We need a bench printer for histology cassettes that also files them in order in trays. Hospital pathology labs are the customers. They run it themselves and pay for repairs, so a technician has to get the main electronics swapped within half an hour using a screwdriver. Plan on 300 a year. We'd sell at about €9,500, so parts and labour must stay under €3,000, including a bought PC with a 17-inch screen, keyboard, mouse and scanner. Add a rest for the scanner and somewhere to gather loose cassettes.

Cassettes are 41 x 28.5 x 6.5 mm, 2.5 g, with a 45° writing face. Labs already own hopper tubes: 43.5 x 31 mm outside, 75 cassettes each, a window in both end walls 9 to 12 mm above the bottom edge. I want 150 cassettes loaded, at least six a minute, and at least 40 filed before anyone has to come back. Print is 300 dpi and must survive the lab's alcohol and xylene baths. Printer and tray lane get 1100 mm of bench, 700 mm deep with everything open, and 350 mm of height without the tubes so people can load it seated. Keep it under 22 kg without the PC. Expect plastic dust and crumbs of wax. A 50 N knock on the printer's side mustn't make cassettes miss their places.

It runs on 100 to 240 V and has to pass IEC 61010-1; we don't want mains wiring of our own to certify. Opening the print area must cut power to everything that moves or heats. We're a sheet-metal and machining shop. Moulds are bought outside and there's money for seven at most. Two fitters do all the assembly, with hand tools and a small press.

# The design

## What the cassettes ask for

The cassette weighs almost nothing; the difficulty is its path. It must leave a stack, present a sloping face level to a print head, then drop upright into a narrow slot. Six a minute allows 10 s each. A stack of 75 is 75 × 6.5 = 488 mm high and presses on its lowest cassette with 75 × 0.0025 kg × 9.81 = 1.8 N. Printing is the largest working load on the cassette: I allow 20 N at the head's highest setting.

## From hopper to tray

| Choice | Taken | Weighed | Why it loses |
|---|---|---|---|
| Marking | thermal transfer, resin ribbon | UV inkjet; laser | ink nozzles need upkeep that the lab pays for; a laser needs an enclosure and fume extraction within €3,000 |
| Hoppers | two tubes on a turning carousel, one pusher | a fixed place and a pusher for each tube | a second rail, deck and tooth, and no motor fewer |
| Way to the tray | a driven traverse | a 45° gravity chute | see below |
| Filing | the tray steps under a fixed chute | the chute moves over the tray | 24 × 8.6 = 206 mm of travel in a print module about 157 wide |

The pick line lies 144 mm behind the tray lane, to leave room for the drives. From the deck at 203 to the tray's top at 84 there are 119 mm of fall. Using all 350 mm of height adds 43, making 162. A 45° chute needs 144 plus the upright cassette's 41, or 185. So a traverse carries the cassette under the head and on to the exit, and the same move does the printing.

## Stack, nest and print head

The sockets feed at 14° either side of the carousel's middle. A printed foot snaps into each tube's windows, so a full tube lifts out in one piece. The pusher's sprung tooth rises 5.5 mm above the deck, strips the lowest cassette and folds on its way back. Its slot is open below, so wax and dust fall through.

The cassette tips into a nest inclined at 45°, which brings its writing face level. The nest is 29.3 wide for a 28.5 cassette, and a leaf spring takes up the play. One lever is both clamp and exit gate. The head prints 24 mm of the 28.5 mm face. It rolls 2.8° each way, so that it lies flat on the face.

## Hitting a slot 6.9 mm wide

The chute's throat is 7 wide and parallel for 17 mm, and ends 9 above the tray. A 6.5 cassette can therefore stray 0.25 + 0.5 × 9/17 = 0.51 mm. The slot's 8.2 mouth accepts (8.2 − 6.5)/2 = 0.85. A sprung detent sets each slot under the chute, and a fork must see it down before a cassette drops.

Three pins place the printer on the collector. The one nearest the chute has 0.1 mm of play a side; the others have 0.4 and mainly stop rotation.

## Eight drives, need against supply

The steppers of pusher and traverse are set to 0.34 N m. On a 20-tooth pulley of 6.37 mm pitch radius that is 53 N. Carousel and collector move where fingers can reach, so theirs get half the current: 0.17 N m, or 27 N.

- **Carousel:** two full tubes (0.45 kg at 94 mm) and under 1 kg of carousel at about 60 mm make 0.008 kg m². Reaching 1.5 rad/s in 0.1 s takes 0.12 N m; 6:1 gearing gives 1.0. The tubes' overhang loads the bearings, 56 apart, with 0.45 × 9.81 × 94/56 = 7.4 N.
- **Pusher:** friction above and below the lowest cassette, 2 × 1.8 × 0.4 = 1.4 N; rated 15 N.
- **Traverse:** drag under the head, 20 × 0.3 = 6 N; rated 25 N. A 12 mm profile rail carries the nest.
- **Collector:** two full trays, 0.3 × 9.81 × 0.3 = 0.9 N, plus up to about 8 N to leave the detent; rated 15 N.
- **Clamp:** 0.4 N m at the pad's 26 mm gives 15 N, against the leaf's 2 N and a soft pad.
- **Head cam:** 20 × 45/28 = 32 N at the roller, times the 1.7 throw, is 0.055 N m; rated 0.15. The spring's further compression uses part of the rest. Two small bearings on the shaft, one on each side of the cam, keep this load out of the gearbox.
- **Ribbon:** the clutch slips at 0.032 N m; the motor is rated 0.15.
- **Tray feeder:** an empty tray needs about 0.3 N; 0.15 N m on an 80 mm arm gives 1.9.

## Materials at 300 a year

| Pieces | Material | Process and what it asks |
|---|---|---|
| Print cover, lower housing, bowl, skirt, carousel, tray | ABS | moulded; six tools, drafted walls |
| Base plate, upright, shelf | mild steel S235, 5 mm | laser-cut, drilled, tapped; pins align the rails |
| Collector top, pan, brackets | steel DC01 | laser-cut; top and brackets folded |
| Extension covers, scanner stand | aluminium 5052 | laser-cut, folded, coated |
| Nest, pusher, clamp, rocker | aluminium 6061 | milled |
| Deck | aluminium 6061 | laser-cut, countersunk, tapped |
| Tray carrier; deck guides | acetal | milled; laser-cut |
| Nest cheeks, tooth, pawl; loose-cassette slides | stainless 304 | laser-cut; slides welded and polished |
| Spindle, cam, pins | stainless 303 | turned |
| Detent, side leaf | spring steel 301 | laser-cut, bent |
| Chute, hopper feet, switch guard | PA12 | powder printed; no tool |

Moulding the three printed shapes would make nine tools, and there is money for seven. Aluminium chassis plates would save about 3 kg that the mass limit doesn't ask for, so the cheaper steel stays.

Steppers, rails, belts, bearings, sensors, head, hinge, stop button and computer equipment are catalogue parts, which a lab can buy itself.

## Power, leads and a drawer

A certified desk adapter keeps mains outside. It gives 24 V, 5 A; the machine takes at most 3.3 A, while it prints. The cover switch feeds the drives, head and collector, while the main board's logic stays alive. Carousel and trays move outside the cover, where that switch protects nobody, so a latching stop button is wired in line with it. It sits in the housing's front wall, right of the door. Releasing it starts nothing: the machine waits for a key.

The five supply leads have plugs of 2, 3, 4, 5 and 6 ways, wired on the outer two pins only. A lead on the wrong header meets at most one live pin. The nest's leads run as a flat rolling cable; no wire runs on the carousel, and there are no hoses.

The main board lies in a rear drawer. After two screws it slides out 170 mm with the covers on, and every lead has slack for that.

## Two benches of assembly

One fitter builds the upright with traverse, nest, head and ribbon; the other builds the shelf with carousel drive and pusher. Both go on the base plate, then into the housing. The stop button goes in from the front, and its contact clips on from behind, through the drawer's empty bay. Bowl, carousel, cover and drawer follow. The collector is built separately, and the printer is lowered onto its pins. Chute and detent sit in slots: the chute is set across the tray lane, the detent along it.

## Check against the brief

- **150 loaded, in the labs' tubes:** met, two of 75.
- **40 filed unattended:** met, 50. With the second tray at its last slot, the first reaches 283 mm onto rails 308 long, and a sensor at 280 halts the run.
- **Six a minute:** to be tested. Moves add up to 0.8 feed + 0.6 clamp + 0.6 approach + 1.0 head down + 1.0 print + 1.0 head up + 0.6 to tray + 1.0 release + 0.3 fall + 1.4 return = 8.3 s, before ramps.
- **300 dpi:** met across the head's line. Along the travel a line is 25.4/300 = 0.085 mm and a full step 40/200 = 0.2, so the traverse must microstep; to be tested. **Solvent resistance:** to be tested with each ribbon and cassette.
- **Bench:** met, 932 of 1100 wide and about 600 of 700 deep with the cover open.
- **Height:** met with the cover shut, about 307 of 350. The cover passes about 390 as it swings open; the buyer must say whether the limit holds there too. If so, it must be divided, with a front part that pulls off forward.
- **Mass:** estimated 19 kg; to be weighed.
- **50 N knock:** to be tested. Pin play adds up to about 0.18 at the chute: 0.69 of the 0.85 available, leaving 0.16 for setting errors; if that is too little, the two looser pin holes must be tightened. The printer stands unscrewed on feet 220 apart: whether 50 N high on its side tips it has to be worked out from its weight. If it does, it needs screws.
- **Dust and wax:** open tooth slot and shielded bearings on the cam's shaft; seals on the rail blocks still have to be specified; to be tested.
- **Power cut on opening:** met: the cover switch breaks the 24 V feed of all eight drives and the head.
- **100 to 240 V, no mains wiring of our own:** met by the adapter.
- **IEC 61010-1:** to be tested. The cover switch's single contact could weld shut: it needs a second one in line, or a positively opening switch.
- **Board change in half an hour:** to be tested; two screws, then 23 plugs, the USB one included, and the board's four screws, with a 2 mm hexagon screwdriver.
- **PC set, scanner rest, loose-cassette slides:** included.
- **Seven moulds:** met, six; the flat door is cut from 3 mm sheet.
- **Two fitters, hand tools and a press:** to be tested on a first build.
- **€3,000:** not costed; bought parts, made parts and fitters' hours must be priced before release. Steel plates, one pusher, thermal transfer and printed small parts serve it.

150 are loaded but only 50 filed before someone clears the rails; the brief asks for 40. Two more points stay open. Carousel and trays move outside the cover, with up to 1.0 N m and 27 N behind them. The force on a trapped finger is still to be measured. Unless it is harmless, the currents of these two motors must come down further before release, which leaves less in hand for a sticking tray. The traverse has no encoder, so a lost step shows only at its home fork: the controller must check there after every cassette, and stop on an error.

design.py (build123d, millimetres) builds the pieces and their assembly, and ends with product, the parts list, where each made piece names the folder of its shop programs. Its other words: bodies: what moves as one, the first standing still; joins: how the copies of a body hold; joints: a tree, each at 0 in the pose drawn; stops: copies that meet at the end of a range; couples: gears, screws, belts and cables; followers: pushed along until they touch; springs: their two ends; cables: drawn only; order: each copy with the way it comes from, and how far; show: about six seconds of the product at work; beside: lies by the product; bends: pressed aside as the other moves; yearly: how many are made in a year; spec: the ratings, loads, sizes and flows of such a product; drives: what moves each axis; tools: tool points with their payload. Part 1 of 4:

FILE: design.py
import math
from functools import cache

from build123d import *


UP, DOWN, LEFT, RIGHT, FRONT, BACK = (0, 0, 1), (0, 0, -1), (-1, 0, 0), (1, 0, 0), (0, -1, 0), (0, 1, 0)
CUT, KEEP = Mode.SUBTRACT, Mode.INTERSECT
PITCH = {3: 0.5, 4: 0.7, 5: 0.8, 6: 1.0}  # ISO coarse threads
SENSOR_PITCH = 0.5  # barrel sensors have the fine thread M5 x 0.5
CLEAR = {3: 3.4, 4: 4.5, 5: 5.5}  # ISO 273 clearance holes
CLINCH = {3: (4.2, 6.3, 1.5), 4: (5.4, 7.9, 2)}  # self-clinching nuts: hole, body, height
PRESS, SLIP, RUN = ({d: round(d + play, 2) for d in (3, 4, 8)} for play in (-0.02, 0.02, 0.1))  # reamers for bought pins, shafts and bushes

# Stock and mouldings
skin, bracket_t, hinge_t, plate_t, film_t = 1.5, 2, 4, 5, 0.5
wall, draft = 3, 1.5
lean = math.tan(math.radians(draft))

# Tissue cassette with a 45 degree writing face
cassette_l, cassette_w, cassette_t, cassette_bevel = 41, 28.5, 6.5, 5

# Standard drive parts
nema, nema_l, nema_holes, nema_pilot = 42.3, 40, 31, 22  # NEMA 17
gear_motor_d, gear_motor_l, gear_motor_ears, gear_motor_pilot = 25, 30, 32, 8
pulley_r, big_pulley_r, belt_t, belt_w = 6.11, 37.94, 0.8, 6  # GT2, 20 and 120 teeth; a belt is drawn as its back, without teeth
belt_back = pulley_r + belt_t
belt_off = 17  # from the motor's face to the middle of its belt
idler_w, spacer_l = 9, 7.5
clamp_holes, fork_holes, socket_holes = 14, 18, 22.2
belt_pitch, belt_groove, belt_grooves, belt_channel = 2, (7.6, 1.2, 0.8), 5, 7.8  # a clamp's grooves take the GT2 teeth: length, width, depth
MGN9 = dict(w=9, h=6.5, length=155, pitch=20, block_w=20, block_l=29, top=10, holes=(10, 15), deep=3, sink=3.5)
MGN12 = dict(w=12, h=8, length=200, pitch=25, block_w=27, block_l=35, top=13, holes=(15, 20), deep=3.5, sink=4.5)

# Collector
base_w, base_d, base_z, base_top, track_z = 470, 327, 18, 62, 48
pan_top = base_z + bracket_t
trough_front, trough_back, lane_y = 39.5, 107.7, 91
lane_guide_ys, lane_flare = (42, 74.7), (30, 5)  # with the trough's back, it leads the tray within 0.5
trough_rib = (35.25, 13)
side_t = 12
side_in = skin + side_t
side_xs = (skin + side_t / 2, base_w - skin - side_t / 2)
top_screw_ys, pan_screw_ys = (125, 216, 305, 319), (14, 165, 290)
flap_y, flap_zs = 30, (30, 53)
base_feet = [(x, y) for x in (28, base_w - 28) for y in (80, 300)]
rod_d, rod_ys, rod_z = 8, (66, 100), 31.5
collector_axis_z, collector_belt_y, collector_motor_x, collector_idler_x = 38, 118, 430, 30
bracket_y, bracket_zs = 118, (29, 48)
carrier_l, carrier_z, carrier_top, carrier_clamp_x = 50, 23, 42, -16
buffer_ls = (25, 5)
flag_y, flag_screws = 44, [(-6, 78), (6, 78)]
locating_pins = [(135, 140), (135, 295), (402, 225)]
tray_sensor_z, sensor_bracket_y, sensor_bracket_x, sensor_bracket_play = 54.5, 133, (113, 197), 1.5
detent_t, detent_z, detent_hs, detent_posts, detent_post_l = 0.5, 50.5, (2, 8), (180, 190), 20  # heights of nose and blade
detent_kink, detent_free, detent_flag, detent_window = (174, 5), 3, (129, 114, 122.6), (16, 3.2, 56)  # bent 3 degrees further, it presses with 2.5 N
feeder_at, feeder_r, feeder_rest, feeder_w, feeder_t, feeder_hub = (280, 20, 45), 80, 9, 12, 3, (51, 59)
feeder_holes, feeder_stop_r, feeder_way = 54, 38, (10, 92)
collector_link = (60, 40)
collector_board_at, collector_board_size = (335, 245), (110, 64)

# Extension rails
rail_l, rail_gap, rail_z, rail_lip = 154, 0.5, 5, 57
rail_step = 0.4  # trays go leftward only, and step down at each joint with the collector
spine_w, spine_h, spine_holes = 50, 12, 12
rail_front = trough_back - spine_w
spine_screw_ys = [rail_front + (spine_w + side * spine_holes) / 2 for side in (-1, 1)]
spine_z = rod_z - spine_h / 2
leg_w, leg_in, leg_foot_y = 20, 12, 14
leg_z = spine_z - leg_w
rail_screws = [(6.5, 30), (31, rod_z), (135, rod_z)]  # from a section's outer end, height
leg_screw = (6.5, 9.5)
full_sensor, lead_way = 28, (7.5, 20.5)  # from the outer end of the left rails; its lead runs so far behind their middle, and so high
rail_ends = [(-rail_l, 1), (-2 * rail_l, 1), (base_w + rail_l, -1)]  # outer end, way toward the collector

# Trays
slots, slot_pitch, slot_w, slot_l = 25, 8.6, 6.9, 29.4
tray_l, tray_w, tray_h, tray_floor, tray_draft = 218.4, 32.4, 36, 2, 0.5
exit_x, filled = 148, 9
tray_x = exit_x + (slots // 2 - filled) * slot_pitch
spare_tray, bay_play = (354, 57), 0.6
tray_notch = (5, 4)  # width and height, at each end of a slot
slot_mouth = (8.2, 31, 1.2)  # width, length and depth of the lead-in
tray_window, tray_edge, tray_ramp = (6.5, 8), 1, (3, 1.2)  # a window under each slot, for the pawl and to drain; chamfers under sides and ends
pawl_z, pawl_reach, pawl_rise, pawl_tail, pawl_duck = 38.5, 14, 1.8, 22, 10
pawl_window, pawl_play = 7, 1.4  # it stands so many windows behind the tray's middle, and so far short of pushing
carrier_x = tray_x + pawl_window * slot_pitch - tray_window[0] / 2 + pawl_play + pawl_reach
collector_range = (side_in + buffer_ls[0] + carrier_l / 2 - carrier_x, base_w - side_in - buffer_ls[1] - carrier_l / 2 - carrier_x)

# Lower housing and print cover
housing_z, housing_front, housing_back, housing_right, housing_top = 65, 114, 325, 420, 147
split_x, cover_z = 252, 104
flank_x, flank_y, flank_r = 95.5, 262, 1230
door_right, door_z, door_notch_x, door_notch = 341, 69.5, 293.5, (30, 8)  # the notch's radius and depth
stop_at, stop_neck, stop_contact = (375, 114), (22, 14), (30, 28, 43)  # neck: diameter and length; contact: width, height, and reach from the wall's face
panel_gap = (279, 396)
panel_slope, grip_at = 28.5, (186, 46)
panel_mid = (178, 108, 243)
panel_size, display_size, key_size = (116, 45), (62, 16), (13, 9)
keys = [(x, y) for x in (-44, 44) for y in (-9, 9)]
display_screws = [(x, y) for x in (-28, 28) for y in (-16.5, 16.5)]
on_panel = lambda y: (y, panel_mid[2] + (y - panel_mid[1]) * math.tan(math.radians(panel_slope)))
cover_profile = [(44, 84), (44.7, 114, 10), (50, 130, 20), (*on_panel(52.2), 64), (*on_panel(186), 220),
                 (housing_back - 172 * lean, 276, 25), (housing_back + 20 * lean, 84)]
cover_gap = [(112, cover_z - 1), (317, cover_z - 1), (312, 236, 10), (215, 236, 60), (116, 208, 5)]
hinge_at, hinge_w, hinge_holes, hinge_reach = (170, housing_back + 4, cover_z), 70, 44, 17
cover_open = 133.7  # where its back comes to lie on the bench
catch_y, catch_z, catch_gap, catch_magnet = 84, 210, 0.3, (10, 3)  # a magnet in the cover pulls on a step of the upright
printer_feet = [(x, y) for x in (165, 385) for y in (135, 280)]

# Bowl and carousel
axis_x, axis_y = 380, 235
bowl_z, bowl_front, bowl_back, bowl_right, bowl_bulge_y, bowl_r = 192, 94, 332, 473, 210, 420
skirt_in, skirt_tuck = 9, 15  # the skirt leans in all round, and further on the right
bowl_profile = [(85, 180), (85, 207), (215, 250, 330), (340, 248), (340, 180)]
deck_z, well_r, gutter_r, gutter_from = 203, 44, 124, 132
kerb_rs, kerb_h = (57, 69), 18
kerb_pip_at, kerb_pip = (62, 223), (6.4, 1.2)  # radius and angle; width and height
bowl_posts = [(365, 131), (318, 147), (293, 285)]
skirt_window = (412, 141, 301)
bowl_gate_x, skirt_gate_x, gate_relief = 380, 350, (16, 0.8)  # each rim is relieved where the other is gated
front_skirt_screws, rear_skirt_screws = [(272, 131), (298, 131)], [(295, 309), (380, 309)]
drum_d, drum_top, hub_d, hub_z, hub_seat, hub_holes = 70, 300, 56, 254, 288, 16
splay, socket_wall = 14, 4.2
socket_in, socket_out, socket_half, socket_side = 72, 116, 15.8, 16.5  # takes a hopper tube 43.5 x 31 of 75 cassettes, on its foot
foot_size, foot_bore, foot_lip, foot_exit, foot_gap = (43.6, 31, 27), (41.8, 29.3), (2.2, 1.2), 8.5, 0.8  # lip: width and thickness; gap: over the deck
key_ws, key_t, keyway_h, keyway_play = (8, 4), 1.6, 22, 0.2  # the inner key is the wider, so that a hopper goes in one way round
fan_top, fan_r, carousel_draft = 307, 122, 0.5
floor_gap, exit_gap = 1, 11  # over the deck
cheek_screws, cheek_root, rim_post = [(64.5, 88), (64.5, 44), (118.9, 55)], 60, (5.8, 11)  # radius, height over the lower edge
drum_screw_z, drum_screw_turn = 260, 53
carousel_range = (-splay, 56)  # a socket stands over the deck at either splay

# Chassis
chassis_z = housing_z + wall
chassis_top = chassis_z + plate_t
chassis_x, chassis_y = (112, 412), (121, 317)
shelf_z = 170
shelf_top = shelf_z + plate_t
pillars = [(x, y) for x in (272, 403) for y in (150, 292)]
upright_x = 205
upright_back = upright_x + plate_t
upright_outline = [(120, chassis_top), (314, chassis_top), (314, 250, 10), (296, 270, 10), (200, 270, 30), (146, 252, 10),
                   (104, catch_z, 10), (catch_y - 8, catch_z, 2), (62, 166, 10), (62, cover_z + 1, 3), (120, cover_z + 1, 3)]
upright_window = [(218, 182, 2), (252, 182, 2), (252, deck_z - wall, 2), (265, deck_z - wall, 2), (265, 213, 2), (252, 213, 2), (252, 226, 2), (218, 226, 2),
                  (218, 213, 2), (208, 213, 2), (208, deck_z - wall, 2), (218, deck_z - wall, 2)]  # the deck lies on its two ledges
tenon_w, tenon_l, tenon_plays, tenon_room = 12, 4, {180: 0.15, 235: 0.6}, 0.7  # the shelf's first tenon places the upright along the traverse; the pillars set the height
rail_pin, rail_pin_out = (3, 6), 1.5  # each profile rail is pushed against two of these
cable_slots, cable_slot = [(200, 96), (154, 228), (292, 165)], (24, 12)
bar_w, bar_l, bar_upright, bar_plate, foot_bar_ys = 16, 50, 34, 14, (150, 250)
keeper_x, keeper_y, rear_frame_x, rear_panel_y = (258, 336), 120, (264, 407), 320
keeper_feet, rear_frame_feet = [(288, 133), (324, 133)], [(272, 308), (401, 308)]
drawer_w, drawer_front, drawer_top, drawer_travel, drawer_screws = 112, 142, 131.5, 170, [(295, 137), (380, 137)]
drawer_stud = (4, 2, 4)  # shoulder, its length, and the thread's
hinge_feet = [(150, 304), (190, 304)]
magnets, door_rests = ([(x, z) for x in (264, 330)] for z in (110, 137))
fuse_at, fuse_d, fuse_l = (297, 105), 12.7, 34
power_inlet, printer_link, power_switch, usb_x = (302, 119), (336, 119), (372, 119), 306
main_board_at, main_board_size, board_t, board_lift, board_inset = (337.5, 237), (109, 160), 1.6, 8, 5
main_board_screws = [(x, y) for x in (-49.5, 49.5) for y in (-75, 58)]
motor_plugs = {name: (-48, -61 + 21.5 * k) for k, name in enumerate(("head cam", "pusher", "clamp", "carousel", "ribbon", "traverse"))}
sensor_plugs = {name: (48, -64 + 9.5 * k) for k, name in enumerate(("exit", "head", "nest", "pusher", "pick", "traverse", "ribbon", "carousel"))}
main_plugs = {"display": (-18, -74), "head": (16, -74), "link": (48, 18), "power": (40, 72), "fuse": (32, 60), "switch": (24, 72), "cover": (2, 72), "stop": (20, -50)}
power_plug_pitch = 3.96  # JST VH
collector_plugs = {"link": (-27, 26), "motor": (48, 11.5), "feeder": (48, -11.5)}
collector_sensor_plugs = {name: (-32 + 12 * k, -26) for k, name in enumerate(("left", "right", "tray", "detent", "full"))}
display_board_size, display_plug = (112, 42), (-44, 0)
spacer_h = deck_z - wall - shelf_top

# Carousel drive
bearing_d, bearing_bore, bearing_w = 28, 12, 8  # 6001
lower_bearing_z, upper_bearing_z = 171, 227
housing_screws = [(axis_x + 23 * math.cos(math.radians(a)), axis_y + 23 * math.sin(math.radians(a))) for a in (0, 120, 240)]
carousel_centres, carousel_motor_turn = 73, -50  # belt of 300
big_pulley_z, home_turn, home_r, home_sector = 153, 120, 50, 25

# Pusher
pusher_at, pusher_stroke, pusher_rail_x = (350, 197, shelf_top + MGN9["top"]), 120, 290.5
pusher_belt_y, pusher_motor_x, pusher_idler_x = 172, 233, 388  # belt of 350
pusher_h, pusher_clamp_x, tooth_pivot, tooth_t, tooth_rise, tooth_fold = 12, 19, (-30, 6.5), 3, 5.5, 50
tooth_arm, tooth_boss, tooth_slot, tooth_slot_end, tooth_way = (-36, -1), (-8, 6), (-4.6, 2), -18.3, 6  # boss and slot: across, from the tooth's middle
tooth_stop_r, tooth_tail = 6.5, (10, 4.5)
tooth_wire, tooth_coil_r, tooth_turns, tooth_pitch, tooth_free = 0.4, 2.2, 4, 0.45, 45  # whole turns; the spring is wound up 45 degrees as it sits
pusher_sensor, pick_sensor, sensor_l = (374, 191.5), (296, 245), 35  # the pusher's heel covers its sensor for the first 2 of the stroke only
deck_x, deck_y = (193, 338), (211, 262)
deck_posts = [(x, 256) for x in (262, 300, 330)]
guide_x, guide_holes, guide_y, guide_t = 222, (-8, 16), 19, 5

# Traverse, nest and clamp
nest_at, nest_w, nest_top, nest_foot = (187, axis_y, 192), 29.3, -2, 62
flare_x, flare_z, flare_l, flare_angle = -28, -11.7, 10, 20
nest_side = upright_x - MGN12["top"] - nest_at[0]
traverse_stroke, traverse_rail = axis_y - lane_y, (170, 146)
traverse_axis_z, traverse_motor_y, traverse_idler_y = 113, 293, 88  # belt of 450
traverse_belt_x = upright_back - belt_off
bumper_d, bumper_z, overrun = 8, 156.5, 1.5
down_nest = lambda along, above: (-(along + above) * math.sqrt(0.5), (above - along) * math.sqrt(0.5))
clamp_pivot, clamp_w, jaw_w, clamp_ajar, clamp_open = (58, 15), 18, 28.4, 30, 48
pad_xs, pad_t, clamp_back, stop_pin_x = (23, 29), 4, 1, 10.5
leaf_t, leaf_xs, leaf_screw_xs, leaf_tip_z, leaf_free = 0.3, (17.8, 22.3), (15.5, 21.5), -13, 4  # bent 4 degrees further, it presses the cassette against the rear cheek with 2 N
nest_sensor, nest_sensor_sunk = (37.5, 3), 0.3  # down the nest, above its floor
lead_x, lead_clamp_y, lead_clamp_size, lead_clamp_holes = 172.5, 190, (21, 8, 3), 15
nest_screws, tab_y, traverse_flag_z = [(-4, -21), (-20, -46)], 27, 173
chute_z, chute_arm, chute_screws = 93, 5, [(66.5, 110), (66.5, 123)]
throat_w, throat_knees = 7, [(120, 25), (115, 22)]  # its walls are parallel up to these bends, left and right: height and radius
guard_zs, guard_ys, guard_right = (cover_z - 3.5, cover_z - 1), (49, housing_front - 1), split_x - 5
exit_sensor, exit_lug = (exit_x + 11, lane_y, 97.5), (exit_x + 14, exit_x + 17)

# Head and ribbon
ribbon_x, ribbon_w, core_d = 182.5, 10, 20
head_edge, head_tilt, head_size, head_screws = (165, 197), 25, (20, 26, 6), [(-6, 9), (6, 9)]
print_from, print_l = 59, 24
rocker_pivot, rocker_t, rocker_l, rocker_half = (120, 209), 10, 68, 6.6
cam_d, cam_l, cam_throw, roller_d, roller_w = 10, 5.4, 1.7, 19, 5  # 6800
cam_flat, cam_shim = 1.52, (4, 5, 0.2)  # the bore fits a shaft 4 with a flat 0.5
cam_bearing, cam_gap, cam_plate_t = (4, 8, 3), 6, 3  # MR84
roll_z, head_roll, head_sensor = 11.5, 2.8, (184, 213)
cam_axis = (148, rocker_pivot[1] - rocker_half - roller_d / 2 - cam_throw)
post_y, post_z, post_holes, post_w, adjuster_z = 178, 246, 18, 12, 232
ribbon_guides = [(205, 225), (196, 210), (150, 243)]
take_up, supply, ribbon_sensor_r = (235, 251), (286, 240), 16
supply_roll_r, take_up_roll_r = 18, 13
switch_holes = [(264, 252), (286.2, 262.3)]  # V3 microswitch
lever_at, lever_l, lever_range, striker_y = (upright_back + 5, 284, 266), 27.5, (-1.5, 9), 260  # under the shut cover the lever has overtravel left
striker_size, guard_roof, guard_slot = (1.6, 5), 6, (4.5, 32)  # the roof lies so far over the pressed lever

# The station
slide_l, slide_r, slide_h, slide_w, slide_side, slide_t = 216, 62, 98, 30, 9, 1
slide_places = [(-291, -29), (-287, 16)]
computer_at, computer_turn, computer_tilt, computer_size = (-344, 284, 52), 11.6, 11.6, (394, 358, 55)
keyboard_at, keyboard_turn, keyboard_size, key_pitch = (-456, 105), 6.7, (266, 127), 15
mouse_at, mouse_turn = (-432, -102), 28
adapter_at = (372, 412)
stand_at, stand_heel, stand_knee, stand_slope = (-90, 292), 25, 66, 48


# ---------------------------------------------------------------- features
def at(point, way=UP, across=None):
    """A place whose z axis points the given way."""
    return Plane(point, x_dir=across, z_dir=way).location


def polar(radius, turn, centre=(0, 0)):
    return centre[0] + radius * math.cos(math.radians(turn)), centre[1] + radius * math.sin(math.radians(turn))


def grid(width, height, centre=(0, 0)):
    return [(centre[0] + x * width / 2, centre[1] + y * height / 2) for x in (-1, 1) for y in (-1, 1)]


def on_z(z, points):
    return [(x, y, z) for x, y in points]


def on_x(x, points):
    return [(x, y, z) for y, z in points]


def on_y(y, points):
    return [(x, y, z) for x, z in points]


def chin(ahead, floor, turn):
    """The corner of a pawl, so far ahead of its pin, that meets the floor under the pin after this turn."""
    return -ahead, (ahead * math.sin(math.radians(turn)) - floor) / math.cos(math.radians(turn))


def board_holes(size, centre=(0, 0)):
    return grid(size[0] - 2 * board_inset, size[1] - 2 * board_inset, centre)


def outline(points):
    """A polygon; a third number rounds that corner."""
    turn = sum(a[0] * b[1] - b[0] * a[1] for a, b in zip(points, [*points[1:], points[0]]))
    with BuildSketch() as sketch:
        Polygon(*[p[:2] for p in (points if turn > 0 else points[::-1])], align=None)
        for x, y, *radius in points:
            if radius:
                fillet(sketch.vertices().sort_by_distance((x, y, 0))[0], radius[0])
    return sketch.sketch


def bent(points, t):
    """The section of a sheet along its middle line, with inside radii of one thickness."""
    ways = [(Vector(b[:2]) - Vector(a[:2])).normalized() for a, b in zip(points, points[1:])]
    sides = {1: [], -1: []}
    for point, before, after in zip(points, [ways[0], *ways], [*ways, ways[-1]]):
        mitre = Vector(-before.Y - after.Y, before.X + after.X) / (1 + before.dot(after))
        turn, inside = before.cross(after).Z, point[2] if len(point) > 2 else t
        for side, row in sides.items():
            corner = Vector(point[:2]) + mitre * side * t / 2
            row.append((corner.X, corner.Y, inside + t * (turn * side < 0)) if abs(turn) > 1e-6 else (corner.X, corner.Y))
    return outline(sides[1] + sides[-1][::-1])


def band(wheels, t, closed=True):
    """A belt or ribbon round wheels (x, y, radius); a negative radius is passed clockwise."""
    def edge(grow):
        circles = [(Vector(x, y), r + grow) for x, y, r in wheels]
        runs = []
        for (a, ra), (b, rb) in zip(circles, circles[1:] + circles[:1] * closed):
            out = (b - a).normalized().rotate(Axis.Z, -math.degrees(math.acos((ra - rb) / (b - a).length)))
            runs.append((a + out * ra, b + out * rb))
        arcs = [Edge.make_tangent_arc(p[1], p[1] - p[0], q[0]) for p, q in zip(runs, runs[1:] + runs[:1] * closed)]
        return [Edge.make_line(*run) for run in runs] + arcs, runs[0][0], runs[-1][1]
    (inner, *inner_ends), (outer, *outer_ends) = edge(-t / 2), edge(t / 2)
    if closed:
        return Face(Wire(outer)) - Face(Wire(inner))
    return Face(Wire(inner + outer + [Edge.make_line(a, b) for a, b in zip(inner_ends, outer_ends)]))


def pad(section, plane, start, end, mode=Mode.ADD, taper=0):
    """Extrudes a sketch, or an outline's points, along a plane's normal."""
    sketch = outline(section) if isinstance(section, list) else section
    add(extrude(plane.offset(start) * sketch, end - start, dir=plane.z_dir, taper=taper, mode=Mode.PRIVATE), mode=mode)


def along_x(section, start, end, mode=Mode.ADD):
    pad(section, Plane.YZ, start, end, mode)


def along_y(section, start, end, mode=Mode.ADD):
    pad(section, Plane.XZ, -end, -start, mode)


def along_z(section, start, end, mode=Mode.ADD, taper=0):
    pad(section, Plane.XY, start, end, mode, taper)


def rect(xs, ys, radius=0):
    return [(x, y, radius) if radius else (x, y) for x, y in ((xs[0], ys[0]), (xs[1], ys[0]), (xs[1], ys[1]), (xs[0], ys[1]))]


def both(size, middle=0):
    return middle - size / 2, middle + size / 2


def block(xs, ys, zs, mode=Mode.ADD):
    along_z(rect(xs, ys), *zs, mode)


def slot(centre, length, width, turn=0):
    with BuildSketch() as sketch, Locations(centre):
        SlotOverall(length, width, rotation=turn)
    return sketch.sketch


def spun(profile, mode=Mode.ADD):
    """Revolves (radius, z) points about the z axis."""
    add(revolve(Plane.XZ * outline(profile), Axis.Z, mode=Mode.PRIVATE), mode=mode)


def rounds(d, points, way, length, mode=Mode.ADD):
    add([Solid.make_cylinder(d / 2, length, Plane(p, z_dir=way)) for p in points], mode=mode)


def holes(d, points, way, depth):
    rounds(d, points, way, depth, CUT)


def drilled(d, points, way, depth):
    """Blind holes that end in the drill's point."""
    holes(d, points, way, depth)
    add([Solid.make_cone(d / 2, 0, 0.3 * d, Plane(Vector(p) + Vector(way) * depth, z_dir=way)) for p in points], mode=CUT)


def tapped(size, points, way, depth):
    """Blind threads, drilled three pitches deeper."""
    holes(size, points, way, depth)
    drilled(size - PITCH[size], points, way, depth + 3 * PITCH[size])


def countersunk(size, points, way, depth):
    """For ISO 10642 heads."""
    holes(CLEAR[size], points, way, depth)
    add([Solid.make_cone(1.12 * size, 0, 1.12 * size, Plane(p, z_dir=way)) for p in points], mode=CUT)


def hexagon(flats, start, end, mode=Mode.ADD):
    along_z([polar(flats / math.sqrt(3), a) for a in range(0, 360, 60)], start, end, mode)


def datum(point):
    """Features given in the product's coordinates, on a piece whose origin lies at this point."""
    return Locations(-Vector(point))


# ---------------------------------------------------------------- covers
COVER_AT = (hinge_at[0], housing_back, cover_z)
HOUSING_AT = (split_x, housing_front, housing_z)
BOWL_AT = (axis_x, axis_y, bowl_z)
PANEL = Plane(panel_mid, x_dir=RIGHT, z_dir=Vector(UP).rotate(Axis.X, panel_slope))
LEAVES = {side: Plane((hinge_at[0], housing_back, cover_z), x_dir=RIGHT, z_dir=Vector(BACK).rotate(Axis.X, side * draft)) for side in (1, -1)}
STOP = Plane((stop_at[0], housing_front - (stop_at[1] - cover_z) * lean, stop_at[1]), x_dir=RIGHT, z_dir=Vector(FRONT).rotate(Axis.X, draft))
hinge_points = lambda side, lift=0: [LEAVES[side].from_local_coords((x, -side * hinge_reach, lift)) for x in both(hinge_holes)]


@cache
def cover_body(inset=0):
    """The print cover as a solid: its side profile between a flat right wall and a bulging left flank."""
    low, high = cover_z - 10, cover_z + 200
    with BuildPart() as body:
        with BuildSketch(Plane.YZ.offset(flank_x - 5)):
            add(outline(cover_profile))
            if inset:
                offset(amount=-inset)
        extrude(amount=split_x - flank_x + 10)
        along_y([(0, low), (split_x - 1 - inset + 10 * lean, low), (split_x - 1 - inset - 200 * lean, high), (0, high)], 0, 400, KEEP)
        with Locations((flank_x + flank_r, flank_y, low)):
            Cone(flank_r - inset + 10 * lean, flank_r - inset - 200 * lean, high - low, align=(Align.CENTER, Align.CENTER, Align.MIN), mode=KEEP)
        sides = [body.faces().sort_by(Axis.X)[k] for k in (0, -1)]
        fillet([edge for side in sides for edge in side.edges() if edge.center().Z > low + 1], 5 - inset)
        split(bisect_by=Plane.XY.offset(cover_z - inset))
        if not inset:
            with BuildSketch(Plane.XY.offset(cover_z)), Locations(grip_at):  # finger grip on the lip
                Ellipse(18, 3.6)
            with BuildSketch(Plane.XY.offset(cover_z + 9)), Locations(grip_at):
                Ellipse(13, 2.5)
            loft()
    return body.part


CATCH_AT = (upright_x + plate_t / 2, catch_y, catch_z + catch_gap)


def catch_boss():
    """The magnet's tube under the cover's top"""
    seat, deep, height = catch_magnet[0] / 2 + 0.05, catch_magnet[1], 25
    with BuildPart() as boss:
        with Locations(CATCH_AT):
            spun([(seat + deep * lean, 0), (seat + 1.6, 0), (seat + 1.6 + height * lean / 3, height), (seat - 0.6 - height * lean / 3, height), (seat - 0.6, deep), (seat, deep)])
        add(cover_body(wall / 2), mode=KEEP)
    return boss.part


def make_print_cover(drill=True):
    with BuildPart() as cover, datum(COVER_AT):
        add(cover_body())
        add(cover_body(wall), mode=CUT)
        along_x(cover_gap, split_x - 12, split_x + 1, CUT)
        for (x, y), (w, h) in [((0, 0), display_size), *((key, key_size) for key in keys)]:
            middle = PANEL.from_local_coords((x, y, -wall / 2))
            along_z(rect(both(w + 2, middle.X), both(h + 1.5, middle.Y), 1), middle.Z - 10, middle.Z + 10, CUT, taper=1)
        along_z(rect(both(striker_size[0], lever_at[0]), both(striker_size[1], striker_y)), lever_at[2] + 0.2, lever_at[2] + 12.5, taper=-1)  # presses the cover switch
        add(catch_boss())
        if drill:
            countersunk(3, [PANEL.from_local_coords(p) for p in display_screws], -PANEL.z_dir, wall)
            holes(CLEAR[4], hinge_points(1), -LEAVES[1].z_dir, wall)
    return cover.part


def housing_plan(z, inset):
    grow = (z - cover_z) * lean - inset
    with BuildSketch() as plan:
        add(outline(rect((0, housing_right + grow), (housing_front - grow, housing_back + grow), 16 + grow)))
        with Locations((flank_x + flank_r, flank_y)):
            Circle(flank_r + grow, mode=KEEP)
        fillet(plan.vertices().sort_by(Axis.X)[:2], 6 + grow)
    return Plane.XY.offset(z) * plan.sketch


@cache
def housing_body(inset=0):
    with BuildPart() as body:
        loft([housing_plan(housing_z + inset, inset), housing_plan(housing_top + inset, inset)], ruled=True)
        fillet(body.faces().sort_by(Axis.Z)[0].edges(), 4 - inset)
    return body.part


def make_lower_housing(drill=True):
    high = housing_top + 1
    with BuildPart() as housing, datum(HOUSING_AT):
        add(housing_body())
        add(housing_body(wall), mode=CUT)
        along_y([(0, cover_z), (split_x - 0.5, cover_z), (split_x + 0.6, high), (0, high)], 0, 400, CUT)
        along_y([(split_x - 0.5, door_z), (door_right - 0.5, door_z), (door_right + 0.8, high), (split_x - 2, high)], 100, 125, CUT)
        along_y([(panel_gap[0], chassis_top), (panel_gap[1], chassis_top), (panel_gap[1] + 2, high), (panel_gap[0] - 2, high)], 315, 335, CUT)
        holes(CLEAR[4], on_z(housing_z, printer_feet), UP, wall)
        holes(10, on_z(housing_z, locating_pins), UP, wall)
        if drill:
            holes(CLEAR[4], hinge_points(-1), -LEAVES[-1].z_dir, wall)
            holes(stop_neck[0] + 0.3, [STOP.origin], -STOP.z_dir, wall)
    return housing.part


DOOR_AT = (split_x + 0.5, housing_front, door_z)


def make_door():
    width, height, (radius, depth) = door_right - split_x - 1.5, housing_top - door_z - 0.5, door_notch
    with BuildPart() as door:
        along_y([(0, 0, 3), (width, 0, 3), (width, height, 1), (0, height, 1)], 0, wall)
        holes(2 * radius, [(door_notch_x - DOOR_AT[0], 0, height + radius - depth)], BACK, wall)  # finger notch
    return door.part


def bowl_plan(z, inset, left, tuck=0):
    with BuildSketch() as plan:
        add(outline(rect((left, 500), (bowl_front + inset, bowl_back - inset))))
        with Locations((bowl_right - bowl_r - tuck, bowl_bulge_y)):
            Circle(bowl_r - inset, mode=KEEP)
        fillet(plan.vertices().sort_by(Axis.X)[2:], 42 - inset)
    return Plane.XY.offset(z) * plan.sketch


def well(grow):
    """The hollow round the drum, with the gutter that the sockets swing in, less the kerb."""
    low, high = deck_z - grow, deck_z + 60
    end = polar(170, gutter_from)
    with BuildPart() as hollow, Locations((axis_x, axis_y)):
        spun([(0, low), (gutter_r + grow, low), (gutter_r + grow + 60 * lean, high), (0, high)])
        reach = offset(outline([(2, -170), (2, 2), (end[0] + 2, end[1] + 2), (-170, end[1]), (-170, -170)]), grow, kind=Kind.INTERSECTION, mode=Mode.PRIVATE)
        along_z(reach, low, high, KEEP, taper=-draft)
        spun([(0, low), (well_r + grow, low), (well_r + grow + 60 * lean, high), (0, high)])
        top = deck_z + kerb_h - grow
        spun([(kerb_rs[0] + grow, low - 1), (kerb_rs[1] - grow, low - 1), (kerb_rs[1] - grow - 2, top, 1), (kerb_rs[0] + grow + 0.5, top, 1)], CUT)
        if not grow:
            with Locations((*polar(*kerb_pip_at), top)):
                spun([(0, 0), (kerb_pip[0] / 2, 0), (kerb_pip[0] / 4, kerb_pip[1], 2), (0, kerb_pip[1])], CUT)
    return hollow.part


@cache
def bowl_body(inset=0):
    left = split_x - 5 * inset
    with BuildPart() as body:
        loft([bowl_plan(bowl_z - inset, inset - inset * lean, left), bowl_plan(bowl_z + 70, inset + 70 * lean, left + 70 * lean)], ruled=True)
        along_x(offset(outline(bowl_profile), -inset, mode=Mode.PRIVATE), 200, 500, KEEP)
        fillet([e for e in body.edges() if e.bounding_box().min.Z > bowl_z + 5 and e.center().X > left + 5 and e.bounding_box().min.X > left + 5
                or e.bounding_box().min.Z > bowl_z + 5 and e.center().X > left + 5 and not bowl_front + 10 < e.center().Y < bowl_back - 10], 7 - inset)
        add(well(inset), mode=CUT)
    return body.part


def make_bowl():
    with BuildPart() as bowl, datum(BOWL_AT):
        add(bowl_body())
        add(bowl_body(wall), mode=CUT)
        along_z(rect((split_x - 5, deck_x[1] + 1), (deck_y[0] - 1, deck_y[1] + 1)), bowl_z, deck_z + 12, CUT, taper=1)  # the deck's way
        holes(40, [(axis_x, axis_y, deck_z)], DOWN, wall)
        block(both(gate_relief[0], skirt_gate_x), both(4 * wall, bowl_back), both(2 * gate_relief[1], bowl_z), CUT)
        countersunk(3, on_z(deck_z, bowl_posts), DOWN, wall)
    return bowl.part


@cache
def skirt_body(inset=0):
    left, height = split_x - 5 * inset, bowl_z - housing_top
    slope = skirt_in / height
    with BuildPart() as body:
        loft([bowl_plan(housing_top + inset, skirt_in + inset - slope * inset, left + 1.2, skirt_tuck * (1 - inset / height)),
              bowl_plan(bowl_z + inset, inset - slope * inset, left, -skirt_tuck * inset / height)], ruled=True)
        fillet([e for e in body.faces().sort_by(Axis.Z)[0].edges() if e.center().X > left + 5], 5 - inset)
    return body.part


def make_bowl_skirt():
    right, front, back = skirt_window
    with BuildPart() as skirt, datum(BOWL_AT):
        add(skirt_body())
        add(skirt_body(wall), mode=CUT)
        along_z(rect((split_x - 20, right), (front, back), 6), housing_top, housing_top + wall, CUT)
        holes(CLEAR[3], on_z(housing_top, front_skirt_screws + rear_skirt_screws), UP, wall)
        block(both(gate_relief[0], bowl_gate_x), both(4 * wall, bowl_back), both(2 * gate_relief[1], bowl_z), CUT)
    return skirt.part


def make_key_panel():
    with BuildPart() as panel:
        with BuildSketch():
            RectangleRounded(*panel_size, 3)
            RectangleRounded(display_size[0] + 0.4, display_size[1] + 0.4, 0.6, mode=CUT)
            with Locations(*keys):
                RectangleRounded(key_size[0] + 1.4, key_size[1] + 1.4, 1.7, mode=CUT)
        extrude(amount=film_t)
    return panel.part


# ---------------------------------------------------------------- carousel
CAROUSEL = Pos(axis_x, axis_y, deck_z) * Rot(0, 0, 180)
carousel_lean = math.tan(math.radians(carousel_draft))
drum_h = drum_top - deck_z
drum_r = lambda height: drum_d / 2 + (drum_h / 2 - height) * carousel_lean
in_socket = lambda side, out, across: (polar(out, splay)[0] - across * math.sin(math.radians(splay)), side * (polar(out, splay)[1] + across * math.cos(math.radians(splay))))
CHEEKS = {side: Rot(0, 0, side * splay) * Pos(0, side * socket_side, floor_gap) * Rot(90 + side * carousel_draft, 0, 0) for side in (1, -1)}
cheek_points = lambda side, lift=0: [(CHEEKS[side] * Pos(out, height, -side * lift)).position for out, height in cheek_screws]
cheek_way = lambda side: Plane(CHEEKS[side]).z_dir * -side
drum_screw_ways = [Vector(*polar(1, side * drum_screw_turn), carousel_lean).normalized() for side in (1, -1)]
drum_screw_point = lambda way, inward=0: Vector(way.X, way.Y).normalized() * (drum_r(drum_screw_z - deck_z) - inward) + Vector(0, 0, drum_screw_z - deck_z)
fan_h = fan_top - deck_z
fan_line = [(socket_in - 4, drum_h), (socket_in + 14, fan_h + 1, 25), (fan_r - 5, fan_h - 13, 8), (fan_r - 1, fan_h - 30, 20), (fan_r, 45)]


def socket_plan(side, points):
    return [in_socket(side, *point) for point in points]


@cache
def carousel_body():
    """Drum, arm and the walls of two sockets, drafted all round."""
    out, lug, deep = socket_out + socket_wall, socket_out - 9, key_t + keyway_play
    with BuildPart() as body:
        along_z([in_socket(-1, 10, socket_side), in_socket(-1, socket_in, socket_side), in_socket(-1, socket_in, -socket_half - 2),
                 in_socket(1, socket_in, -socket_half - 2), in_socket(1, socket_in, socket_side), in_socket(1, 10, socket_side)], floor_gap, fan_h + 1, taper=carousel_draft)
        along_z(rect((socket_in - 2, fan_r), both(socket_wall)), floor_gap, fan_h + 1, taper=carousel_draft)
        along_z([in_socket(side, radius, across) for radius, order in ((socket_out, 1), (out, -1))
                 for side, across in ((-1, socket_side), (-1, -socket_half), (1, -socket_half), (1, socket_side))[::order]], floor_gap, fan_h + 1, taper=carousel_draft)
        for side in (1, -1):
            along_z(socket_plan(side, rect((lug, socket_out + 2), (-socket_half - 3.4, -socket_half))), floor_gap, fan_h + 1, taper=carousel_draft)
            along_z(socket_plan(side, rect((socket_out, socket_out + rim_post[0]), (socket_side - rim_post[1], socket_side))), floor_gap, fan_h + 1, taper=carousel_draft)
            for radii, width in zip(((socket_in - deep, socket_in + 1), (socket_out - 1, socket_out + deep)), key_ws):
                along_z(socket_plan(side, rect(radii, both(width + 3 * keyway_play))), keyway_h, fan_h + 1, CUT, taper=-carousel_draft)
        along_y([(0, 0), (0, drum_h), *fan_line[:2], (fan_r + 4, fan_h - 17), (fan_r + 4, 0)], -60, 60, KEEP)
        spun([(0, floor_gap), (drum_r(floor_gap), floor_gap), (drum_r(drum_h), drum_h, 1.5), (0, drum_h)])
    return body.part


def make_carousel(drill=True):
    inner, arm_side = socket_in - socket_wall, socket_side - socket_wall + 0.6
    with BuildPart() as carousel:
        add(carousel_body())
        spun([(0, 0), (drum_r(0) - wall, 0), (drum_r(drum_h - wall) - wall, drum_h - wall), (hub_d / 2 + 0.2, drum_h - wall), (hub_d / 2 + 0.2, drum_h), (0, drum_h)], CUT)
        with BuildPart(mode=CUT):  # the arm is cored from below
            along_z([in_socket(-1, 20, arm_side), in_socket(-1, inner, arm_side), (inner / math.cos(math.radians(splay)), 0), in_socket(1, inner, arm_side), in_socket(1, 20, arm_side)],
                    0, drum_h - wall, taper=carousel_draft)
            spun([(0, 0), (drum_r(0) - 0.4, 0), (drum_r(0) + 0.5, drum_h), (0, drum_h)], CUT)
        spun([(drum_r(0) + 0.6, 0), (kerb_rs[1] + 1.2, 0), (kerb_rs[1] - 0.6, kerb_h + 2), (drum_r(0) + 0.9, kerb_h + 2)], CUT)  # clears the kerb
        for side in (1, -1):
            along_z(socket_plan(side, rect((socket_in - 8, socket_in + 1), both(tooth_way + 2))), 0, tooth_rise + 1.5, CUT, taper=1)  # the tooth's way
            along_z(socket_plan(side, rect((socket_out - 1, fan_r + 2), both(foot_size[1] - 0.6))), 0, exit_gap, CUT, taper=1)
            if drill:
                holes(1.7, cheek_points(side)[:2], -cheek_way(side), socket_wall)
                drilled(1.7, cheek_points(side)[2:], -cheek_way(side), 8.3)
        for way in drum_screw_ways * drill:
            holes(CLEAR[4], [drum_screw_point(way, -1)], -way, wall + 2)
    return carousel.part


def make_hopper_foot():
    """Snaps into two windows at the lower end of a hopper tube, and comes out of the socket with the tube and its whole stack

    The stack stands on its lips, and a nib on each keeps the lowest cassette in until the tooth pushes it. It hangs by its keys, clear of the deck; x points outward.
    """
    (length, width, height), (bore_l, bore_w), (lip_w, lip_t) = foot_size, foot_bore, foot_lip
    end, shoulder = length / 2, keyway_h - foot_gap
    finger = [(end - 0.4, shoulder), (end + key_t, shoulder), (end + key_t, height - 1), (end + 1, height + 1), (end + 1, height + 12), (end + 0.2, height + 12),
              (end - 0.6, height + 10), (end - 0.6, height + 9), (end, height + 9), (end, height), (end - 0.4, height)]
    with BuildPart() as foot:
        along_z(rect(both(length), both(width), 0.5), 0, height)
        block(both(bore_l), both(bore_w), (lip_t, height), CUT)
        block((0, end), both(bore_w), (lip_t, lip_t + foot_exit), CUT)
        along_y([(bore_l / 2, lip_t), (end, lip_t), (end, lip_t + 0.5)], *both(bore_w))
        block((-bore_l / 2, end), both(bore_w - 2 * lip_w), (0, lip_t + 1), CUT)
        block((-end, 0), both(tooth_way + 2), (0, tooth_rise + 1.5 - foot_gap), CUT)  # the tooth's way; the wall beside it backs the cassette
        for side, key_w in zip((-1, 1), key_ws):
            along_y([(side * x, z) for x, z in finger], *both(key_w))
    return foot.part


def make_fan_cheek():
    with BuildPart() as cheek:
        along_z([(cheek_root, kerb_h + 3, 1), (cheek_root, drum_h - 2, 1), (fan_line[0][0], drum_h - 2), *((r, z - 1, *corner) for r, z, *corner in fan_line[1:]),
                 (fan_r - 1, 0, 1), (socket_in - 2, 0, 1), (socket_in - 3, kerb_h + 3, 1)], -1, 1)
        holes(2.4, on_z(-1, cheek_screws), UP, 2)
        for centre, length, turn in (((96, 62), 32, -10), ((94, 42), 36, -28)):  # sight slots that fan out
            along_z(slot(centre, length, 2.2, turn), -1, 1, CUT)
    return cheek.part


def make_hub():
    height, seat = drum_top - hub_z, hub_seat - hub_z
    flank = lambda z: drum_r(hub_z - deck_z + z) - wall - 0.25
    with BuildPart() as hub:
        spun([(22.5, 0), (flank(0) - 0.5, 0), (flank(0.5), 0.5), (flank(height - wall), height - wall), (hub_d / 2, height - wall), (hub_d / 2, height - 0.5),
              (hub_d / 2 - 0.5, height), (0, height), (0, seat), (12.03, seat), (12.03, seat - 3), (22, seat - 3), (22, 0.5)])
        screws = [polar(hub_holes / 2, a) for a in (0, 120, 240)]
        holes(CLEAR[3], on_z(height, screws), DOWN, height - seat)
        holes(6, on_z(height, screws), DOWN, 5)
        for way in drum_screw_ways:
            holes(4, [drum_screw_point(way, 2) - Vector(0, 0, hub_z - deck_z)], -way, 13)
    return hub.part


# ---------------------------------------------------------------- collector
lead_y = rail_front + spine_w / 2 + lead_way[0]


def make_side_plate():
    high, low = base_top - skin, track_z - skin
    with BuildPart() as side, datum((0, 0, pan_top)):
        along_x([(2, pan_top), (base_d - 2, pan_top), (base_d - 2, high, 2), (trough_back + skin + 0.3, high, 2), (trough_back + skin + 0.3, low, 1),
                 (trough_front - 2, low, 1), (trough_front - 2, high - 0.3, 2), (2, high - 0.3, 2)], 0, side_t)
        along_x(rect(both(12, lead_y), both(9, pan_top), 2), 0, side_t, CUT)  # the lead from the left rails comes in here
        tapped(4, [(side_t / 2, y, high) for y in top_screw_ys], DOWN, 10)
        tapped(4, [(side_t / 2, y, pan_top) for y in pan_screw_ys], UP, 10)
        holes(SLIP[rod_d], on_x(0, [(y, rod_z) for y in rod_ys]), RIGHT, side_t)
        holes(CLEAR[4], on_x(0, [(y, rod_z) for y in spine_screw_ys]), RIGHT, side_t)
        holes(4, on_x(0, [(bracket_y, z) for z in bracket_zs]), RIGHT, side_t)
        holes(3, on_x(0, [(flap_y, z) for z in flap_zs]), RIGHT, side_t)
    return side.part


collector_forks = [(carrier_x + end, flag_y) for end in collector_range]
collector_fork_screws = [(x, v) for x, y in collector_forks for v in both(fork_holes, y)]
collector_motor_y = collector_belt_y + belt_off
sensor_bracket_screws = [(x, sensor_bracket_y + 10) for x in (sensor_bracket_x[0] + 12, sensor_bracket_x[1] - 12)]
feeder_posts = [(x, feeder_at[1]) for x in both(feeder_holes, feeder_at[0])]


def make_pan():
    with BuildPart() as pan:
        along_z(rect((skin, base_w - skin), (2, base_d - 2), 2), 0, bracket_t)
        along_z(rect((collector_motor_x - 26, base_w - side_in), (collector_motor_y - 5, collector_motor_y + nema_l + 2), 1), 0, bracket_t, CUT)
        holes(CLEAR[4], [(x, y, 0) for x in side_xs for y in pan_screw_ys], UP, bracket_t)
        holes(CLINCH[4][0], on_z(0, base_feet), UP, bracket_t)
        holes(CLINCH[3][0], on_z(0, board_holes(collector_board_size, collector_board_at) + collector_fork_screws + feeder_posts), UP, bracket_t)
        along_z(rect(both(gear_motor_d + 2, feeder_at[0]), (feeder_at[1] - gear_motor_d / 2 - 1, feeder_at[1] + gear_motor_d / 2 + 6), 4), 0, bracket_t, CUT)
        for centre in sensor_bracket_screws:  # the detent is set to the chute from below
            along_z(slot(centre, CLEAR[3] + 2 * sensor_bracket_play, CLEAR[3]), 0, bracket_t, CUT)
    return pan.part


def make_collector_top():
    half = skin / 2
    with BuildPart() as top, datum((0, 0, track_z)):
        along_x(bent([(trough_front - skin, track_z - half), (trough_back + half, track_z - half), (trough_back + half, base_top - half),
                      (base_d - half, base_top - half), (base_d - half, base_z)], skin), 0, base_w)
        rib_y, rib_h = trough_rib  # stiffens the strip in front of the pawl's slot
        along_x(bent([(trough_front, track_z - half), (rib_y, track_z - half), (rib_y, track_z - rib_h)], skin), side_in + 1, base_w - side_in - 1)
        reach = collector_range[1] - collector_range[0] + 2 * pawl_reach + 8
        along_z(slot((carrier_x + sum(collector_range) / 2, lane_y), reach, 6), track_z - skin, track_z, CUT)
        width, ahead, height = detent_window  # for the detent and the tray's sensor
        block(both(width, exit_x), (trough_back - ahead, trough_back + skin), (track_z - skin, height), CUT)
        holes(CLEAR[4], on_z(base_top, [(x, y) for x in side_xs for y in top_screw_ys]), DOWN, skin)
        holes(4.2, on_z(base_top, locating_pins), DOWN, skin)
        holes(15, on_y(base_d, [collector_link]), FRONT, skin)
        holes(CLEAR[3], [(x, base_d, collector_link[1]) for x in both(socket_holes, collector_link[0])], FRONT, skin)
    return top.part


spare_bay = both(tray_l + 2 * bay_play, spare_tray[0])


def make_lane_guide():
    """Spot welded on the trough's floor; the spare tray waits between its end and the bay's stop"""
    (front, back), left, right = lane_guide_ys, side_in, spare_bay[0]
    with BuildPart() as guide, datum((0, front, 0)):
        along_z([(left, front, 2), (right, front, 2), (right, back - lane_flare[1], 2), (right - lane_flare[0], back, 20), (left, back, 2)], 0, bracket_t)
    return guide.part


def make_bay_stop():
    """Welded on the trough's floor"""
    with BuildPart() as stop:
        along_z(rect((0, base_w - 0.5 - spare_bay[1]), (0, lane_guide_ys[1] - lane_flare[1] - lane_guide_ys[0]), 1), 0, bracket_t)
    return stop.part


def make_front_cover():
    half = skin / 2
    with BuildPart() as cover, datum((0, 0, base_z)):
        along_x(bent([(half, base_z), (half, base_top - half), (trough_front - half, base_top - half), (trough_front - half, track_z)], skin), 2 * skin, base_w - 2 * skin)
        along_z(bent([(half, trough_front - 2.5), (half, half), (base_w - half, half), (base_w - half, trough_front - 2.5)], skin), base_z, base_top - 4)
        along_y(rect([feeder_at[0] + x for x in feeder_way], (base_z, feeder_hub[0] + feeder_t + 1), 1), trough_front - skin, trough_front, CUT)  # the feeder's arm comes out here
        for x, way in ((0, RIGHT), (base_w, LEFT)):
            holes(CLEAR[3], on_x(x, [(flap_y, z) for z in flap_zs]), way, skin)
    return cover.part


def make_rail_cover(hand=1):
    """Its origin lies under the outer end; hand is the way toward the collector."""
    track = track_z - hand * rail_step - skin / 2
    with BuildPart() as cover:
        along_x(bent([(-skin / 2, rail_z), (-skin / 2, track), (spine_w, track)], skin), 0, rail_l - rail_gap)
        holes(CLEAR[3], on_y(0, rail_screws + [leg_screw]), FRONT, skin)
        if hand > 0:
            holes(4, [(full_sensor, spine_w / 2, track_z)], DOWN, 2 * skin)  # the sensor for full rails looks through here
        else:
            mirror(about=Plane.YZ, mode=Mode.REPLACE)
    return cover.part


def make_left_rail_cover():
    return make_rail_cover(1)


def make_right_rail_cover():
    return make_rail_cover(-1)


def make_rail_back():
    with BuildPart() as back:
        along_y(rect((0, rail_l - rail_gap), (rail_z, rail_lip), 1), *both(skin))
        holes(CLEAR[3], on_y(skin / 2, rail_screws[1:] + [leg_screw]), FRONT, skin)
    return back.part


def make_spine(sections):
    """Flat bar inside the extension rails, from their outer end to the collector's side"""
    length = sections * rail_l + skin
    with BuildPart() as spine:
        block((0, length), both(spine_w), both(spine_h))
        for k in range(sections):
            for y, way in zip(both(spine_w), (BACK, FRONT)):
                tapped(3, [(k * rail_l + x, y, z - rod_z) for x, z in rail_screws[sections > 1 and y > 0:]], way, 8)
            holes(4, [(k * rail_l + leg_in, 0, -spine_h / 2)], UP, spine_h)
        if sections > 1:
            holes(5, [(full_sensor, 0, -spine_h / 2)], UP, spine_h)
        tapped(4, [(length, y - rail_front - spine_w / 2, 0) for y in spine_screw_ys], LEFT, 10)
    return spine.part


def make_long_spine():
    return make_spine(2)

def make_short_spine():
    return make_spine(1)


def make_leg():
    with BuildPart() as leg:
        block(both(leg_w), both(spine_w), (0, leg_w))
        holes(CLEAR[4], [(0, 0, 0)], UP, leg_w)
        holes(5.2, [(-leg_w / 2, lead_way[0], lead_way[1] - leg_z)], RIGHT, leg_w)
        tapped(4, [(0, y, 0) for y in (-leg_foot_y, leg_foot_y)], UP, 9)
        for y, way in zip(both(spine_w), (BACK, FRONT)):
            tapped(3, [(leg_screw[0] - leg_in, y, leg_screw[1] - leg_z)], way, 8)
    return leg.part


@cache
def tray_body():
    with BuildPart() as body:
        along_z(rect(both(tray_l), both(tray_w), 1.5), 0, tray_h, taper=-tray_draft)
        sole = lambda size, run, rise: [(run - size / 2, 0), (size / 2 - run, 0), (size / 2 + run, 2 * rise), (size / 2 + run, tray_h), (-size / 2 - run, tray_h), (-size / 2 - run, 2 * rise)]
        along_x(sole(tray_w, tray_edge, tray_edge), *both(tray_l + 2), KEEP)
        along_y(sole(tray_l, *tray_ramp), *both(tray_w + 2), KEEP)
        with GridLocations(slot_pitch, tray_w - 2, slots, 2):  # a notch at each end of a slot, for the detent and to drain
            block(both(tray_notch[0]), both(4), (0, tray_notch[1]), CUT)
    return body.part


def make_tray():
    width, length, depth = slot_mouth
    with BuildPart() as tray:
        add(tray_body())
        with GridLocations(slot_pitch, 0, slots, 1):
            along_z(rect(both(slot_w), both(slot_l)), tray_floor, tray_h, CUT, taper=-tray_draft)
            add(loft([Pos(0, 0, tray_h - depth) * outline(rect(both(slot_w), both(slot_l))), Pos(0, 0, tray_h) * outline(rect(both(width), both(length)))], mode=Mode.PRIVATE), mode=CUT)
            along_z(rect(*map(both, tray_window)), 0, tray_floor, CUT, taper=-tray_draft)
    return tray.part


# ---------------------------------------------------------------- loose pieces of the station
def make_slide_floor():
    half = slide_t / 2
    with BuildPart() as floor:
        along_y(bent([(half, slide_side + 1), (half, half), (slide_l + slide_r - half, half, slide_r - slide_t), (slide_l + slide_r - half, slide_h)], slide_t), *both(slide_w))
    return floor.part


def make_slide_side():
    end = slide_l + slide_r
    with BuildPart() as side:
        along_y([(0, 0, 2), (end, 0, slide_r), (end, slide_h, 1), (end - 3, slide_h, 1), (end - slide_side, slide_h - 22),
                 (end - slide_side, slide_side, slide_r - slide_side), (0, slide_side, 1)], *both(slide_t))
        for x in (62, 168):
            along_y(slot((x, 5), 76, 2), *both(slide_t), CUT)
    return side.part


CRADLE = Plane((0, 0, stand_knee), x_dir=RIGHT, z_dir=Vector(UP).rotate(Axis.X, stand_slope))


def make_scanner_stand():
    half, tip = bracket_t / 2, polar(48, stand_slope, (0, stand_knee))
    legs = Plane((0, stand_heel, half), x_dir=RIGHT, z_dir=(0, half - stand_knee, -stand_heel))
    with BuildPart() as stand:
        along_x(bent([(0, half), (stand_heel, half), (0, stand_knee), tip], bracket_t), -36, 36)
        along_y([(-36, -1), (36, -1), (36, 12), (27, stand_knee - 6), (27, 140), (-27, 140), (-27, stand_knee - 6), (-36, 12)], -20, 100, KEEP)
        along_z(rect(both(46), (8, 40), 2), -1, 10, CUT)
        pad([(-23, 7), (23, 7), (23, 12), (15, 51, 2), (-15, 51, 2), (-23, 12)], legs, -2, 2, CUT)
        along_z([(-48, -112, 8), (48, -112, 8), (48, -60, 20), (36, -10), (36, 0), (-36, 0), (-36, -10), (-48, -60, 20)], 0, bracket_t)
        pad(rect(both(14), both(18, 28), 2), CRADLE, -2, 2, CUT)  # the scanner's trigger hooks in here
    return stand.part


# ---------------------------------------------------------------- collector drive
pawl_sole, pawl_pin = 4.5, (3, 24)
carrier_inserts = [(carrier_clamp_x, y) for y in both(clamp_holes, collector_belt_y)]


def make_carrier():
    arm = both(18, carrier_clamp_x)
    front, back = rod_ys[0] - 7.5, rod_ys[1] + 7.5
    with BuildPart() as carrier, datum((0, lane_y, carrier_z)):
        along_z(rect(both(carrier_l), (front, back), 2), carrier_z, carrier_top)
        along_z([(arm[0], back - 3), (arm[0], collector_belt_y + 11, 2), (arm[1], collector_belt_y + 11, 2), (arm[1], back, 4.5), (arm[1] + 5, back), (arm[1] + 5, back - 3)],
                carrier_z, collector_axis_z - belt_back)
        holes(rod_d + 0.15, on_x(-carrier_l / 2, [(y, rod_z) for y in rod_ys]), RIGHT, carrier_l)
        block(both(carrier_l), both(tooth_t + 0.4, lane_y), (pawl_z - pawl_sole, carrier_top), CUT)
        drilled(pawl_pin[0] - 0.05, [(0, back, pawl_z)], FRONT, pawl_pin[1] + 0.5)
        holes(3, on_z(carrier_z, flag_screws), UP, carrier_top - carrier_z)
        holes(4, on_z(carrier_z, carrier_inserts), UP, carrier_top - carrier_z)
    return carrier.part


def make_tray_pawl():
    """The weight of its tail holds it up in a window of the tray, which it takes leftward. Going back it ducks, with 0.02 N, and the tray stays."""
    tip = track_z + pawl_rise - pawl_z
    with BuildPart() as pawl:
        along_y([(-pawl_reach, tip - 4), (-pawl_reach, tip, 0.2), (1 - pawl_reach, tip), (-2, 4, 3), (pawl_tail, 3, 1), (pawl_tail, -pawl_sole), (pawl_tail - 4, -pawl_sole),
                 (pawl_tail - 6, -4), (0, -4), chin(6, pawl_sole, pawl_duck)], *both(tooth_t))
        holes(RUN[3], [(0, -tooth_t / 2, 0)], BACK, tooth_t)
    return pawl.part


DETENT_AT = (exit_x, sensor_bracket_y - detent_post_l, detent_z)
detent_nuts = [(x, detent_z) for x in (*detent_posts, *both(fork_holes, detent_flag[0]))]


def make_sensor_bracket():
    """Carries the tray's sensor, the detent and the fork that watches it."""
    with BuildPart() as bracket, datum((exit_x, sensor_bracket_y, pan_top)):
        along_x(bent([(sensor_bracket_y + skin / 2, base_top - skin - 0.8), (sensor_bracket_y + skin / 2, pan_top + skin / 2), (sensor_bracket_y + 16, pan_top + skin / 2)], skin), *sensor_bracket_x)
        holes(CLEAR[5], [(exit_x, sensor_bracket_y, tray_sensor_z)], BACK, skin)
        holes(CLINCH[3][0], on_y(sensor_bracket_y, detent_nuts), BACK, skin)
        holes(CLINCH[3][0], on_z(pan_top, sensor_bracket_screws), UP, skin)
    return bracket.part


def make_detent():
    """Its nose lies on both edges of the notch of the slot under the chute, and holds the tray with 4.5 N. Lifted by 0.5, its tail darkens the fork."""
    (kink_x, kink), (flag_x, tail_y, flag_end), (nose_h, blade_h) = detent_kink, detent_flag, detent_hs
    root, slope, radius = DETENT_AT[1] - detent_t / 2, math.tan(math.radians(kink)), 4 * detent_t
    apex = lane_y + tray_w / 2 + 0.03 - tray_notch[0] / 2 + detent_t / math.sqrt(2)
    flank = (root - apex - (kink_x - exit_x) * slope) / (1 - slope)
    end, neck = detent_posts[1] + 5, exit_x + flank + 2
    with BuildPart() as detent, datum(DETENT_AT):
        along_z(bent([(end, root), (kink_x, root, radius), (exit_x + flank, apex + flank, radius), (exit_x, apex, radius), (exit_x + apex - tail_y, tail_y, radius),
                      (flag_x, tail_y, radius), (flag_x, flag_end)], detent_t), *both(blade_h, detent_z))
        along_y([(x, detent_z + side * h / 2) for side in (1, -1) for x, h in ((flag_x - 1, nose_h), (neck, nose_h), (neck + 6, blade_h), (end, blade_h))[::side]], lane_y, sensor_bracket_y, KEEP)
        holes(3.2, on_y(DETENT_AT[1], detent_nuts[:2]), FRONT, detent_t)
    return detent.part


feeder_stop = polar(math.hypot(feeder_stop_r, feeder_w / 2 + 1.5), feeder_rest - math.degrees(math.atan2(feeder_w / 2 + 1.5, feeder_stop_r)))
feeder_turn = math.degrees(math.asin((lane_y - tray_w / 2 - feeder_w / 2 - feeder_at[1]) / feeder_r)) - feeder_rest
feeder_plate_t = 3


def make_feeder_plate():
    with BuildPart() as plate:
        along_z(rect((-feeder_holes / 2 - 6, feeder_stop[0] + 6), both(16), 3), 0, feeder_plate_t)
        holes(gear_motor_pilot + 0.2, [(0, 0, 0)], UP, feeder_plate_t)
        holes(3, [(x, 0, 0) for x in both(gear_motor_ears)], UP, feeder_plate_t)
        holes(CLEAR[3], [(x, 0, 0) for x in both(feeder_holes)], UP, feeder_plate_t)
        holes(PRESS[3], [(*feeder_stop, 0)], UP, feeder_plate_t)
    return plate.part


def make_feeder_arm():
    """Swings out of the front cover and pushes the spare tray, at its middle, across into the lane."""
    height = feeder_hub[1] - feeder_hub[0]
    with BuildPart() as arm:
        along_z(slot((feeder_r / 2, 0), feeder_r + feeder_w, feeder_w), 0, feeder_t)
        rounds(feeder_w, [(0, 0, 0)], UP, height)
        holes(SLIP[4], [(0, 0, 0)], UP, height)
        holes(3, [(0, 0, height / 2)], LEFT, feeder_w / 2)
    return arm.part


def make_carrier_flag():
    with BuildPart() as flag, datum((0, flag_y, carrier_top)):
        along_x(bent([(flag_y, pan_top + 5.5), (flag_y, carrier_top + skin / 2), (flag_screws[0][1] + 5, carrier_top + skin / 2)], skin), *both(22))
        holes(CLEAR[3], on_z(carrier_top, flag_screws), UP, skin)
    return flag.part


MOTOR_BRACKET_AT = (collector_motor_x, collector_motor_y, collector_axis_z)
IDLER_BRACKET_AT = (collector_idler_x, collector_belt_y + idler_w / 2 + spacer_l, collector_axis_z)
